Subject: mounting brackets for our KVM switches

We make rack consoles. Customers want a KVM switch fitted behind the console, in the same 1U. We need a kit of mounting brackets for it, 20,000 kits a year. A technician fits them to the switch with a cross driver. After that the switch goes in and out from the rear aisle by hand, without tools, and nothing may drop.

The switch weighs up to 4 kg. Each model has three M4 holes per side, at three of these distances in front of the rail faces: 13, 26, 53.5, 84, 121.5 and 150.5 mm. They lie on the centreline, countersunk 6 mm x 90 degrees. No screw may enter the switch by more than 4 mm.

The console's rails are fixed. Each rear face has an M4 thread on the centreline, 10 mm out from the switch's side on the right and 19.3 mm on the left. Their spacing varies by 0.2 mm either way. The right rail has two facing grooves: 21.4 mm between bottoms, 18 mm between lips, open from 2.1 to 3.9 mm out from the switch, starting 12 mm in front of the rail face. The left rail has a ledge 17.5 mm below the centreline, also starting 12 mm in, which stops 6.5 mm short of the switch, and a side wall 12 mm out. Two 6 mm console cables must pass the switch on that side.

Stay within the 43.66 mm EIA-310 panel height, and within 25 mm behind the rail faces, even when undone. Each side must stand a 50 N pull, and its fastening 1 N m from a driver. The kit travels by air with the switch: 200 g at most. It lives in dry data rooms at 10 to 40 °C. The mounting also earths the switch. Plastics must be UL 94 V-0.

We aim at 4.50 euros a kit, packed, with tooling spread over three years. You have the usual metalwork shop: laser, brakes, presses, toolroom, machining and welding, with platers, painters, moulders and fastener distributors nearby.

# The design

**What the rails leave open**

The rails settle more than half of this. On the right, something must run in two grooves that stand clear of the switch's side. On the left, something must sit on a ledge and reach a thread 19.3 mm out. The two sides are different jobs, so I draw two different brackets. They share the hole line, the rear ear and the fastener.

The loads are small. The switch weighs 4 x 9.81 = 39 N, so each side carries about 20 N downward. The harder case is the 50 N pull, because it acts on the ear at the thread, well away from the sheet that is screwed to the switch. Sliding friction at a coefficient of 0.3 is only about 12 N in total, so 50 N covers a jammed switch and an impatient hand.

**The right side: reaching the grooves**

A flat strip on the switch's side lies too close in to enter the grooves. I could hold it off on spacers, but those are loose parts to lose at the bench. I could mill steps into a 3.6 mm bar. Once stepped, that bar weighs about 86 g before it has an ear, and it has to be milled 20,000 times a year. A thin strip with a wing joggled up along each edge does the same work in one piece of about 41 g, ear included.

The wings rise 2.4 mm, so in 1.2 mm sheet they occupy 2.4 to 3.6 mm from the switch and have 0.3 mm of play on each face of the groove. Over the wings the strip is 21 mm wide, which leaves 0.2 mm top and bottom. The flat of each wing is about 2 mm wide and the groove's lip covers 1.5 mm of it. The free end narrows to 16 mm over 15 mm of length, so the hand may miss by about 1 mm up or down and still find the grooves. Before the ear the wings ramp down into the floor. They are at full height from 11.8 mm in front of the ear's outer face, and the grooves start at 14 mm.

The flat neck between ramp and ear sets the sheet thickness. A 50 N pull acts 9.4 mm from the middle of the sheet: 470 N mm on 21 x 1.2²/6 = 5.04 mm³ gives 93 MPa. DC01 may yield from 140 MPa. In 1.0 mm sheet the same sum gives 136 MPa, which is no margin. In 2 mm sheet the two brackets alone weigh about 218 g, over the limit for the whole kit. So it is 1.2 mm for both.

**The left side: a trough on the ledge**

The simplest left bracket is an angle: one flange on the switch, one on the ledge, and an ear folded up from the lower flange. That flange would be about 10 mm wide, with the thread 16.9 mm above its middle. 50 N then gives 845 N mm on 2.45 mm³, or 345 MPa, and it bends. It also leaves the cables loose against the rail.

I close it into a U. A narrow wall takes the screws, a web rests on the ledge, and a wide wall outside carries the ear, folded away from the switch. Between web and ear the wide wall is 34 mm across, and 50 N bends it at 57 MPa. The U lies open side up, so it is also the cable trough. There are 7.8 mm between the walls and 7.5 mm over the screw heads. The wide wall's outer face is 10.5 mm from the switch, inside the 12 mm available. It reaches below the ledge's height only within 5 mm of the ear's outer face, and the ledge starts at 14 mm.

The web's flat bears on the last 2 mm of the ledge. If only 10 mm of its length touches, 20 N at 7.6 mm gives about 63 MPa. In the middle the web is cut out over 45 mm, and its metal forms a tab on the narrow wall. The tab hangs 2.8 mm below the web, inboard of the ledge and 0.9 mm clear of it.

The wide wall covers the screws, so it has 12 mm openings for screw and driver. Two of the holes are only 13 mm apart, where two rounds would leave a 1 mm bridge, so they share a slot.

**Screws in thin sheet**

An M4 countersunk head has a cone 2 mm deep, and the sheet is 1.2 mm. The switch's own countersinks solve this: the cone passes through a 6.3 mm hole and ends in the switch. On the right it is 5.6 mm across where it leaves the bracket, inside the 6 mm countersink. The seat is 8 mm wide, and the head stands 0.3 mm proud, well below the wings.

An M4 x 5 screw enters the switch by 3.5 mm on the right and 3.2 mm on the left. An M4 x 6 would enter by 4.5 mm and break the limit. The price is only two to three turns of thread, so I specify a locking patch.

**Holding it home by hand**

The rails already have M4 threads, which rules out quarter-turn latches. A loose thumbscrew gets dropped. I choose a spring-ejected captive screw, one per ear, in a plain 6.8 mm hole. It has five small parts, and a catalogue maker spreads their tooling over many customers, so I buy it whole. Its knob is PC-ABS V0.

The screw's foot is rolled over behind the ear and stands 0.8 mm proud. It meets the rail face and stops the switch, so the ear's outer face lies 2 mm behind the rail face. The side holes therefore sit at 15, 28, 55.5, 86, 123.5 and 152.5 mm from that outer face.

The stroke is 5 mm. Undone, the tip rests 0.3 mm behind the foot's face and cannot scrape the rail. Tight, it stands 4.7 mm past the foot, about six turns after its point. The sprung-out knob shows that it is undone.

At 1 N m the clamp force is 1 / (0.2 x 0.004) = 1250 N. It runs from the steel head through the ferrule to the foot and the rail, and bypasses the plastic. The smallest face is the flat of the foot, about 11 mm², at 112 MPa; its stainless 304 yields from about 190 MPa.

**Dies, zinc, then screws**

Laser and brake would do for a few hundred kits. At 20,000 a year and 4.50 euros, handling each blank through several set-ups costs too much, and the wings need a form tool anyway. So both brackets come from progressive dies that pierce, coin the screw seats, trim and bend the ear. The channel's die also bends its tab and web. A second die forms the wings, and another wipes up the channel's narrow wall.

This asks for one thickness, rounded corners, sloped joggles, a land under each countersink and reliefs beside the tab. On the channel the coined metal goes into 0.3 mm dimples, which rest on the switch.

Mild steel with 8 µm of zinc is cheaper than stainless and, unlike paint, conducts. The winged bracket is brushed and the channel tumbled before plating. Each captive screw then goes whole into its plated ear, and one press stroke rolls the foot over. We try the spring action and pack the pair with six side screws.

**Against the brief**

- Hand swap, nothing to drop: met if the knobs are tightened by hand; after 1 N m from a driver they may need it again. So the kit needs a note that says to tighten them by hand. The side screws are loose only at the bench, where a cross driver fits them.
- 4 kg: met, about 63 MPa at worst on the ledge side.
- Hole places, threads, grooves, ledge: met.
- Screw depth under 4 mm: met, 3.5 mm at most.
- Thread spacing: not shown yet. For the rails alone, 0.2 mm across with 0.2 mm of drop makes 0.28 mm, and each screw floats 0.3 mm. Whether bend errors fit in as well is to be worked out from the dies' tolerances and tested; the switch can shift sideways in its grooves to share them.
- Two 6 mm cables: met, in a trough 7.5 mm wide at its tightest.
- Panel height: met, 42 mm.
- 25 mm behind the rails: met, 18.5 mm undone.
- 50 N pull: met in the brackets, 93 MPa at worst. The captive screw's retaining lip and rolled foot, which take a pull on the undone knob, are to be tested.
- 1 N m: met in the steel by the sums. The knob's grip on its sleeve is to be tested.
- 200 g: met, about 148 g.
- Dry data rooms: zinc and stainless suit them; the life of the plating and of the blackened side screws is to be tested.
- Earthing: there is a metal path throughout; its resistance is to be tested.
- V-0: the knob's material has the rating, but that depends on thickness, and the knob's skirt is 0.5 mm thick; the maker's UL card must cover it. The side screws' locking patch is to be tested.
- 20,000 a year at 4.50 euros: not costed. The dies, the mild steel and the bought screw serve it, but we need quotes for the tooling, spread over 60,000 kits, and for parts, plating and packing before release.

Two weak spots stay open. A loose winged bracket held by its ear bends easily: 5 N at the far end gives about 157 MPa in the neck, past the 140 MPa where DC01 may yield. So it must be packed flat, and the neck must be made stronger, by a rib or more width. And the cables cross the cut edges of the web's window, so the tumbling matters; the edge it leaves must be tried on a cable, and covered if it cuts.

design.py (build123d, millimetres) builds the pieces and their assembly, and ends with product, the parts list, where each made piece names the folder of its shop programs. Its other words: bodies: what moves as one, the first standing still; joins: how the copies of a body hold; joints: a tree, each at 0 in the pose drawn; stops: copies that meet at the end of a range; springs: their two ends; order: each copy with the way it comes from, and how far; show: about six seconds of the product at work; set: formed after fitting; beside: lies by the product; hosted: borne by the machine named in part_of; part_of: the larger machine; yearly: how many are made in a year; spec: the ratings, loads, sizes and flows of such a product; tools: tool points with their payload.

FILE: design.py
"""Slide-in rack brackets for a KVM switch, each with a captive thumb screw."""
from math import atan, degrees, radians, tan

from build123d import *


# Both brackets: x = 0 is the ear's outer face
T = 1.2
BEND_R = 0.8
BEND_OUT = BEND_R + T
CORNER_R = 1
EAR_W = 42  # within the 43.66 panel height of EIA-310 1U
EAR_H = 17.5
AXIS_H = 10
EAR_HOLE_D = 6.8  # the panel hole of an M4 flare-in captive screw
HOLES_X = (-152.5, -123.5, -86, -55.5, -28, -15)  # the switch's side holes
HOLE_D = 6.3
SINK_D = 8
SWITCH_SINK_D = 6  # the switch's side holes are countersunk for its own cover screws, and take the cone that passes the bracket (5.6 across)

# Winged bracket
WINGED_L = 166
WING_W = 21  # slides in the console's own guides
WING_RISE = 2.4
FLOOR_W = 13
JOGGLE_ANGLE = 60
RAMP_X = -8
RAMP_ANGLE = 35
FORM_R = 1
MARGIN = 10  # the form runs on past the outline
NOSE_W, NOSE_L, NOSE_R = 16, 15, 30
SPREAD_X = (-8.5, -5)
NICK_Y, NICK_W, NICK_H = 14, 4, 0.3

# Channel bracket: z = 0 is the inside of the wide wall
CHANNEL_L = 162.5
DEPTH = 9
WEB_Y = 17.5
WEB_END = -8
WIDE_Y = -15.5
LEAD_L, LEAD_W = 7, 2
STEP_X, STEP_Y, STEP_RUN = (-24.5, -4.5), -18.7, 1.3
NECK_Y, NECK_X = WEB_Y - BEND_OUT, (-5.8, -3.2)
NARROW_Y = -5.3
TONGUE_X, TONGUE_Y, TONGUE_R = -4.5, 7, 2
TAB_X, TAB_L, TAB_Y = -88, 40, 20.3
TAB_H = 5.3
RELIEF_W, RELIEF_Y = 2.5, 14.3
ACCESS_D = 12
DIMPLE_D, DIMPLE_FOOT_D, DIMPLE_H = 7.6, 8.6, 0.3

# Captive thumb screw, released: z = 0 is the ear's outer face. It is sold assembled
STROKE = 5
THREAD_D, PITCH = 4, 0.7  # ISO 261 M4 coarse, into the console's rail bracket
FLOAT = 0.6  # across, for the screw to find its thread
FERRULE_D, FERRULE_H = 8.4, 8.6
BASE_D, BASE_H, BASE_R = 9.6, 0.8, 0.3
FLANGE_D, FLANGE_H = 10, 0.8
FOOT_D, FOOT_BORE = EAR_HOLE_D - 0.05, 5.4
ROLL_D, ROLL_H, ROLL_R = 8.8, 0.8, 0.6  # the foot, rolled over behind the ear, lands on the rail bracket
LEDGE_BORE, SPRING_BORE = 4.7, 6.8
LINE_Z, LINE_W, LINE_DEPTH = 3.5, 0.4, 0.15
HEAD_Z = FERRULE_H + STROKE
HEAD_D, HEAD_H, HEAD_CHAMFER = 8, 2.9, 0.4
COLLAR_H = 1.5  # knurled into the sleeve; it lands on the ferrule's flange
SETBACK = 0.3  # released, the tip lies behind the foot's face
TIP_Z = SETBACK - T - ROLL_H
THREAD_L, POINT = 10, 0.5
LIP_Z, LIP_BORE = FERRULE_H - FLANGE_H, FERRULE_D + FLOAT  # the sleeve's steel lip, rolled under the flange, keeps the screw captive
SLEEVE_BORE, SLEEVE_T = FLANGE_D + FLOAT, 0.3
SLEEVE_D, SLEEVE_Z, SLEEVE_TOP = SLEEVE_BORE + 2 * SLEEVE_T, LIP_Z - SLEEVE_T, HEAD_Z + COLLAR_H + SLEEVE_T
KNOB_D, SKIRT_D = 12.9, 12.2
KNOB_Z, RIB_Z, KNOB_TOP = 6.7, 9.8, 16.3
KNOB_R = 0.6
CROWN_D, CROWN_H = 10.4, 0.2
RIBS, RIB_DEPTH = 48, 0.3
DRAFT = tan(radians(0.6))
SPRING_D, WIRE_D = 6.3, 0.5  # 6 coils, 18 free
SPRING_L = HEAD_Z - BASE_H

# Cross recess, ISO 4757 H2
CROSS_L, CROSS_W, CROSS_CORE = 4.4, 1, 2.3
CROSS_FLANK, CROSS_FLOOR = 26.5, 28

# Side screws, M4 x 5 to JIS B 1111
SIDE_D, SIDE_L, SIDE_HEAD_D, SIDE_RIM = 4, 5, 8, 0.3
SIDE_NECK = SIDE_RIM + (SIDE_HEAD_D - SIDE_D) / 2
SIDE_COUNT = 6

# Outlines as (x, y) or (x, y, corner radius)
WING_EDGE = [(-WINGED_L, NOSE_W / 2, CORNER_R), (NOSE_L - WINGED_L, WING_W / 2, NOSE_R),
             (SPREAD_X[0], WING_W / 2, CORNER_R), (SPREAD_X[1], EAR_W / 2, CORNER_R)]
WIDE_EDGE = [(-CHANNEL_L, WIDE_Y + LEAD_W, CORNER_R), (LEAD_L - CHANNEL_L, WIDE_Y, CORNER_R),
             (STEP_X[0], WIDE_Y, CORNER_R), (STEP_X[0] + STEP_RUN, STEP_Y, CORNER_R),
             (STEP_X[1], STEP_Y, CORNER_R), (STEP_X[1] + STEP_RUN, -EAR_W / 2, CORNER_R)]
NECK_EDGE = [(NECK_X[1], EAR_W / 2, CORNER_R), (NECK_X[0], NECK_Y, CORNER_R)]
NARROW_EDGE = [(WEB_END, TONGUE_Y, T / 2), (TONGUE_X, TONGUE_Y, TONGUE_R),
               (TONGUE_X, NARROW_Y, TONGUE_R), (-CHANNEL_L, NARROW_Y, CORNER_R)]


def outline(*corners):
    """A polygon whose corners are rounded where they give a radius."""
    with BuildSketch() as sketch:
        Polygon(*[corner[:2] for corner in corners], align=None)
        for x, y, radius in (corner for corner in corners if len(corner) == 3):
            fillet(sketch.vertices().sort_by_distance((x, y, 0))[0], radius)
    face = sketch.face()
    return face if face.normal_at().Z > 0 else -face


def turned(*corners):
    """A body of revolution about z, from (radius, z) corners."""
    with BuildPart() as body:
        with BuildSketch(Plane.XZ):
            add(outline(*corners))
        revolve(axis=Axis.Z)
    return body.part


def ear():
    """The ear with its bend."""
    with BuildPart() as part:
        with BuildSketch(Plane.XZ):
            with Locations((-BEND_OUT, BEND_OUT)):
                Circle(BEND_OUT)
                Circle(BEND_R, mode=Mode.SUBTRACT)
                Rectangle(BEND_OUT, BEND_OUT, align=(Align.MIN, Align.MAX), mode=Mode.INTERSECT)
        extrude(amount=EAR_W / 2, both=True)
        with BuildSketch(Plane.YZ):
            add(outline((-EAR_W / 2, BEND_OUT), (EAR_W / 2, BEND_OUT), (EAR_W / 2, EAR_H, CORNER_R), (-EAR_W / 2, EAR_H, CORNER_R)))
        extrude(amount=-T)
    return part.part


def wing_edges(form, low, high):
    """The edges of the joggle and its ramp between two heights."""
    edges = form.edges().filter_by_position(Axis.Z, low - 0.01, high + 0.01)
    return edges.filter_by_position(Axis.X, -WINGED_L, -T).filter_by_position(Axis.Y, T, EAR_W / 2)


def wing_form(lift):
    """All that lies under the winged strip's lower face (lift 0) or upper face (lift T)."""
    joggle_y = FLOOR_W / 2 - lift * tan(radians(JOGGLE_ANGLE / 2))
    ramp_x = RAMP_X + lift * tan(radians(RAMP_ANGLE / 2))
    far_x, far_y = -WINGED_L - MARGIN, EAR_W / 2 + MARGIN
    with BuildPart() as form:
        for rise in (0, WING_RISE):
            x, y = ramp_x - rise / tan(radians(RAMP_ANGLE)), joggle_y + rise / tan(radians(JOGGLE_ANGLE))
            with BuildSketch(Plane.XY.offset(lift + rise)):
                Polygon((far_x, y), (x, y), (x, far_y), (far_x, far_y), align=None)
        loft(ruled=True)
        fillet(wing_edges(form, lift + WING_RISE / 2, lift + WING_RISE), FORM_R + lift)
        with Locations((far_x, 0, lift)):
            Box(-far_x, far_y, MARGIN, align=(Align.MIN, Align.MIN, Align.MAX))
        fillet(wing_edges(form, lift, lift), FORM_R + T - lift)
        mirror(about=Plane.XZ)
    return form.part


def make_winged_bracket():
    with BuildPart() as part:
        with BuildSketch():
            edge = [*WING_EDGE, (-BEND_OUT, EAR_W / 2)]
            add(outline(*edge, *[(x, -y, *radius) for x, y, *radius in reversed(edge)]))
        extrude(amount=WING_RISE + 2 * T)
        add(wing_form(T), mode=Mode.INTERSECT)
        add(wing_form(0), mode=Mode.SUBTRACT)
        with Locations(*[(x, 0, T) for x in HOLES_X]):
            CounterSinkHole(HOLE_D / 2, SINK_D / 2, T, 90)
        add(ear())
        with Locations(Plane.YZ * Pos(0, AXIS_H)):
            Hole(EAR_HOLE_D / 2, T)
        # Mismatch notches in the ear's edge
        with Locations((0, NICK_Y, EAR_H), (0, -NICK_Y, EAR_H)):
            Box(3 * T, NICK_W, 2 * NICK_H, mode=Mode.SUBTRACT)
    return part.part


def channel_sheet():
    """The channel bracket as folded, without its holes."""
    with BuildPart() as part:
        # Wide wall
        with BuildSketch():
            add(outline(*WIDE_EDGE, (-BEND_OUT, -EAR_W / 2), (-BEND_OUT, EAR_W / 2), *NECK_EDGE, (-CHANNEL_L, NECK_Y)))
        extrude(amount=-T)
        add(ear().mirror(Plane.XY))
        # Web
        with BuildSketch(Plane.YZ.offset(WEB_END)):
            add(outline((NECK_Y - T, -T), (WEB_Y, -T, BEND_OUT), (WEB_Y, DEPTH, BEND_OUT), (NECK_Y - T, DEPTH),
                        (NECK_Y - T, DEPTH - T), (WEB_Y - T, DEPTH - T, BEND_R), (WEB_Y - T, 0, BEND_R), (NECK_Y - T, 0)))
        extrude(amount=-CHANNEL_L - WEB_END)
        # Narrow wall
        with BuildSketch(Plane.XY.offset(DEPTH)):
            add(outline((-CHANNEL_L, NECK_Y), (WEB_END, NECK_Y), *NARROW_EDGE))
        extrude(amount=-T)
        # Window in the web, and the tab that is bent out of it
        with Locations((TAB_X, RELIEF_Y, DEPTH / 2)):
            Box(TAB_L + 2 * RELIEF_W, WEB_Y, 2 * DEPTH, align=(Align.CENTER, Align.MIN, Align.CENTER), mode=Mode.SUBTRACT)
        with BuildSketch(Plane.YZ.offset(TAB_X)):
            add(outline((RELIEF_Y, DEPTH), (TAB_Y, DEPTH, BEND_OUT), (TAB_Y, DEPTH - TAB_H),
                        (TAB_Y - T, DEPTH - TAB_H), (TAB_Y - T, DEPTH - T, BEND_R), (RELIEF_Y, DEPTH - T)))
        extrude(amount=TAB_L / 2, both=True)
        # Dimples, where the metal of the coined seats goes
        with Locations(*[(x, 0, DEPTH) for x in HOLES_X]):
            Cone(DIMPLE_FOOT_D / 2, DIMPLE_D / 2, DIMPLE_H, align=(Align.CENTER, Align.CENTER, Align.MIN))
    return part.part


def make_channel_bracket():
    with BuildPart() as part:
        add(channel_sheet())
        with Locations(*[Plane((x, 0, DEPTH - T), z_dir=(0, 0, -1)) for x in HOLES_X]):
            CounterSinkHole(HOLE_D / 2, SINK_D / 2, T + DIMPLE_H, 90)
        # Openings for the screws and their driver
        with BuildSketch():
            with Locations(*[(x, 0) for x in HOLES_X[:4]]):
                Circle(ACCESS_D / 2)
            with Locations((sum(HOLES_X[4:]) / 2, 0)):
                SlotCenterToCenter(HOLES_X[5] - HOLES_X[4], ACCESS_D)
        extrude(amount=-T, mode=Mode.SUBTRACT)
        with Locations(Plane.YZ * Pos(0, -AXIS_H)):
            Hole(EAR_HOLE_D / 2, T)
    return part.part


def make_ferrule():
    foot_z = -T - ROLL_H
    with BuildPart() as part:
        add(turned((FOOT_BORE / 2, 0), (FOOT_BORE / 2, foot_z, ROLL_R), (ROLL_D / 2, foot_z, ROLL_R), (ROLL_D / 2, -T), (FOOT_D / 2, -T), (FOOT_D / 2, 0)))
        add(turned((0, 0), (BASE_D / 2, 0), (BASE_D / 2, BASE_H, BASE_R), (FERRULE_D / 2, BASE_H), (FERRULE_D / 2, LIP_Z),
                   (FLANGE_D / 2, LIP_Z), (FLANGE_D / 2, FERRULE_H, BASE_R), (0, FERRULE_H)))
        with Locations((0, 0, FERRULE_H)):
            CounterBoreHole(LEDGE_BORE / 2, SPRING_BORE / 2, FERRULE_H - BASE_H)
        with BuildSketch(Plane.XZ):
            with Locations((FERRULE_D / 2, LINE_Z)):
                Rectangle(2 * LINE_DEPTH, LINE_W)
        revolve(axis=Axis.Z, mode=Mode.SUBTRACT)
    return part.part


def cross_recess():
    """The room of a cross recess, from its mouth at z = 0 upward."""
    flank = (CROSS_L - CROSS_CORE) / 2 / tan(radians(CROSS_FLANK))
    depth = flank + CROSS_CORE / 2 * tan(radians(CROSS_FLOOR))
    with BuildPart() as part:
        with BuildSketch():
            Rectangle(CROSS_L + 1, CROSS_W)
            Rectangle(CROSS_W, CROSS_L + 1)
            RegularPolygon((CROSS_CORE + CROSS_W) / 2, 4)
        extrude(amount=depth + 1)
        add(turned((0, 0), (CROSS_L / 2, 0), (CROSS_CORE / 2, flank), (0, depth)), mode=Mode.INTERSECT)
    return part.part


def make_thumb_screw():
    top, collar_top = HEAD_Z + HEAD_H, HEAD_Z + COLLAR_H
    with BuildPart() as part:
        add(turned((0, TIP_Z), (THREAD_D / 2 - POINT, TIP_Z), (THREAD_D / 2, TIP_Z + POINT), (THREAD_D / 2, HEAD_Z),
                   (SLEEVE_BORE / 2, HEAD_Z), (SLEEVE_BORE / 2, collar_top), (HEAD_D / 2, collar_top),
                   (HEAD_D / 2, KNOB_TOP), (HEAD_D / 2 - HEAD_CHAMFER, top), (0, top)))
        with Locations(Plane((0, 0, top), x_dir=(1, 0, 0), z_dir=(0, 0, -1))):
            add(cross_recess(), mode=Mode.SUBTRACT)
    return part.part


def make_knob_sleeve():
    with BuildPart() as part:
        add(turned((LIP_BORE / 2, SLEEVE_Z), (SLEEVE_D / 2, SLEEVE_Z, SLEEVE_T), (SLEEVE_D / 2, SLEEVE_TOP), (HEAD_D / 2, SLEEVE_TOP),
                   (HEAD_D / 2, SLEEVE_TOP - SLEEVE_T), (SLEEVE_BORE / 2, SLEEVE_TOP - SLEEVE_T), (SLEEVE_BORE / 2, LIP_Z), (LIP_BORE / 2, LIP_Z)))
    return part.part


def make_knob():
    """The plastic grip, fast on the knurled sleeve."""
    grip_h = KNOB_TOP - CROWN_H - RIB_Z
    with BuildPart() as flute:
        with BuildSketch(Plane.XY.offset(RIB_Z)):
            with Locations((KNOB_D / 2, 0)):
                RegularPolygon(RIB_DEPTH, 4)
        extrude(amount=grip_h + 1, dir=(-1.5 * DRAFT, 0, 1))
    with BuildPart() as part:
        add(turned((FLANGE_D / 2, KNOB_Z), (SKIRT_D / 2, KNOB_Z, KNOB_R), (SKIRT_D / 2, RIB_Z), (KNOB_D / 2, RIB_Z),
                   (KNOB_D / 2 - DRAFT * grip_h, RIB_Z + grip_h, KNOB_R), (CROWN_D / 2 + CROWN_H, RIB_Z + grip_h), (CROWN_D / 2, KNOB_TOP),
                   (HEAD_D / 2, KNOB_TOP), (HEAD_D / 2, SLEEVE_TOP), (SLEEVE_D / 2, SLEEVE_TOP), (SLEEVE_D / 2, SLEEVE_Z, SLEEVE_T), (FLANGE_D / 2, SLEEVE_Z)))
        with PolarLocations(0, RIBS):
            add(flute, mode=Mode.SUBTRACT)
    return part.part


def make_spring():
    with BuildPart() as part:
        with BuildSketch():
            Circle(SPRING_D / 2)
            Circle(SPRING_D / 2 - WIRE_D, mode=Mode.SUBTRACT)
        extrude(amount=SPRING_L)
    return part.part


def make_side_screw():
    """Standing on its head."""
    with BuildPart() as part:
        add(turned((0, 0), (SIDE_HEAD_D / 2, 0), (SIDE_HEAD_D / 2, SIDE_RIM), (SIDE_D / 2, SIDE_NECK),
                   (SIDE_D / 2, SIDE_L - POINT), (SIDE_D / 2 - POINT, SIDE_L), (0, SIDE_L)))
        add(cross_recess(), mode=Mode.SUBTRACT)
    return part.part


TILT = degrees(atan((EAR_H - T) / (CHANNEL_L - T)))
CHANNEL_AT = Pos(-19.5, 52, 0) * Rot(0, 0, -0.8) * Rot(0, -TILT, 0) * Pos(T, 0, EAR_H)
SEATS = [Location(Plane((0, 0, AXIS_H), x_dir=(0, 1, 0), z_dir=(1, 0, 0))),
         CHANNEL_AT * Location(Plane((0, 0, -AXIS_H), x_dir=(0, 1, 0), z_dir=(1, 0, 0)))]
SIDE_SCREWS_AT = [Pos(-42 - 9 * k, 75, 0) for k in range(SIDE_COUNT)]

if __name__ == "__main__":
    ferrule, spring, screw, sleeve, knob = make_ferrule(), make_spring(), make_thumb_screw(), make_knob_sleeve(), make_knob()
    side_screw = make_side_screw()
    assembly = Compound(children=[
        Location() * make_winged_bracket(),  # Winged bracket-1
        CHANNEL_AT * make_channel_bracket(),  # Channel bracket-1
        *[seat * ferrule for seat in SEATS],  # Ferrule
        *[seat * Pos(0, 0, BASE_H) * spring for seat in SEATS],  # Spring
        *[seat * screw for seat in SEATS],  # Thumb screw
        *[seat * sleeve for seat in SEATS],  # Knob sleeve
        *[seat * knob for seat in SEATS],  # Knob
        *[place * side_screw for place in SIDE_SCREWS_AT],  # Side screw
    ])


def on_axis(n, z):
    """A point on the axis of thumb screw n."""
    return list((SEATS[n - 1] * Pos(0, 0, z)).position)


BRACKETS = {1: "Winged bracket-1", 2: "Channel bracket-1"}
OUT = {n: list(Plane(seat).z_dir) for n, seat in enumerate(SEATS, 1)}
SIDE_SCREWS = [f"Side screw-{k + 1}" for k in range(SIDE_COUNT)]
RATED_KG = 4  # the switch
FREE_PUSH = SETBACK + POINT  # until the thread bites in the rail bracket
TURN_HOME = 360 * (STROKE - FREE_PUSH) / PITCH
CAPTIVE_SCREW = f"captive panel screw M4, flare-in for {T} sheet, spring-ejected 2 to 5 N, stroke {STROKE}, float {FLOAT}, blue knob, PH2 (Southco 47 type)"
CAPTIVE_PARTS = ("Ferrule", "Spring", "Thumb screw", "Knob sleeve", "Knob")

product = {
    "name": "KVM switch rack mounting brackets",
    "yearly": 20000,
    "part_of": "rack console with a KVM switch",
    "pieces": {
        "Winged bracket": {"folder": "winged_bracket", "material": "steel DC01", "finish": "zinc steel"},
        "Channel bracket": {"folder": "channel_bracket", "material": "steel DC01", "finish": "zinc steel"},
        "Ferrule": {"bought": CAPTIVE_SCREW, "material": "stainless steel 304", "finish": "stainless steel", "set": True},
        "Spring": {"bought": CAPTIVE_SCREW, "material": "stainless spring steel 301", "finish": "stainless steel", "grams": 0.2},
        "Thumb screw": {"bought": CAPTIVE_SCREW, "material": "hardened steel", "finish": "zinc steel", "hosted": True,
                        "threads": [{"male": True, "d": THREAD_D, "pitch": PITCH, "from": [0, 0, TIP_Z], "to": [0, 0, TIP_Z + THREAD_L]}]},
        "Knob sleeve": {"bought": CAPTIVE_SCREW, "material": "stainless steel 304", "finish": "stainless steel"},
        "Knob": {"bought": CAPTIVE_SCREW, "material": "PC-ABS V0", "finish": "#4f6cb8 plastic"},
        "Side screw": {"bought": "cross-recessed countersunk screw M4 x 5, JIS B 1111, with locking patch", "material": "steel", "finish": "blackened steel", "grams": 0.7,
                       "threads": [{"male": True, "d": SIDE_D, "pitch": PITCH, "from": [0, 0, SIDE_NECK], "to": [0, 0, SIDE_L]}]},
    },
    # Two separate brackets, which move as one only once the side screws hold them to the switch
    "bodies": {"brackets": list(BRACKETS.values()), **{f"screw {n}": [f"Thumb screw-{n}", f"Knob sleeve-{n}", f"Knob-{n}"] for n in BRACKETS}},
    "joins": [[f"Ferrule-{n}", bracket, "stake"] for n, bracket in BRACKETS.items()],
    # In the rack the rail bracket's thread ties turn to slide, one pitch a turn, and holds the screw home
    "joints": [{"name": f"knob {n}", "type": "turn-slide", "on": "brackets", "moves": f"screw {n}", "at": on_axis(n, 0),
                "axis": [-v for v in OUT[n]], "range": [0, STROKE]} for n in BRACKETS],
    "stops": [{"joint": f"knob {n}.slide", "at": at, "between": [f"{piece}-{n}", f"Ferrule-{n}"]}
              for n in BRACKETS for at, piece in ((0, "Knob sleeve"), (STROKE, "Thumb screw"))],
    "springs": [{"copy": f"Spring-{n}", "from": ["brackets", on_axis(n, BASE_H)], "to": [f"screw {n}", on_axis(n, HEAD_Z)]} for n in BRACKETS],
    # Each captive screw goes whole into the plated ear, and one stroke rolls its foot over, with the bracket hanging beside the anvil
    # The side screws are only packed with the brackets
    "order": [{"put": list(BRACKETS.values())},
              *[{"put": [f"{part}-{n}" for part in CAPTIVE_PARTS], "from": OUT[n], "travel": 5} for n in BRACKETS],
              {"put": SIDE_SCREWS, "from": [0, 1, 0], "travel": 20}],
    "show": [{"move": {f"knob {n}.slide": FREE_PUSH for n in BRACKETS}, "seconds": 0.6},
             {"move": {f"knob {n}.{way}": to for n in BRACKETS for way, to in (("slide", STROKE), ("turn", TURN_HOME))}, "seconds": 2.5},
             {"move": {f"knob {n}.{way}": to for n in BRACKETS for way, to in (("slide", FREE_PUSH), ("turn", 0))}, "seconds": 2.5},
             {"move": {f"knob {n}.slide": 0 for n in BRACKETS}, "seconds": 0.4}],
    "beside": SIDE_SCREWS,
    # A swap undoes and pulls both knobs
    "spec": {"swap": {"pull": [1, 0, 0], "grip": "Knob-1", "release": "knob 1", "tools": False, "undo": ["Thumb screw-1", "Thumb screw-2"]},
             "mates": [*[[f"Thumb screw-{n}", "M4"] for n in BRACKETS], *[[screw, f"M4, hole countersunk {SWITCH_SINK_D} x 90 degrees"] for screw in SIDE_SCREWS]],
             "rated_kg": RATED_KG,
             "loads": [*[{"joint": f"knob {n}.turn", "newton_metres": 1} for n in BRACKETS],
                       *[{"on": bracket, "newtons": RATED_KG * 9.81 / 2, "way": [0, 1, 0]} for bracket in BRACKETS.values()]]},  # in the rack, +y is down
}
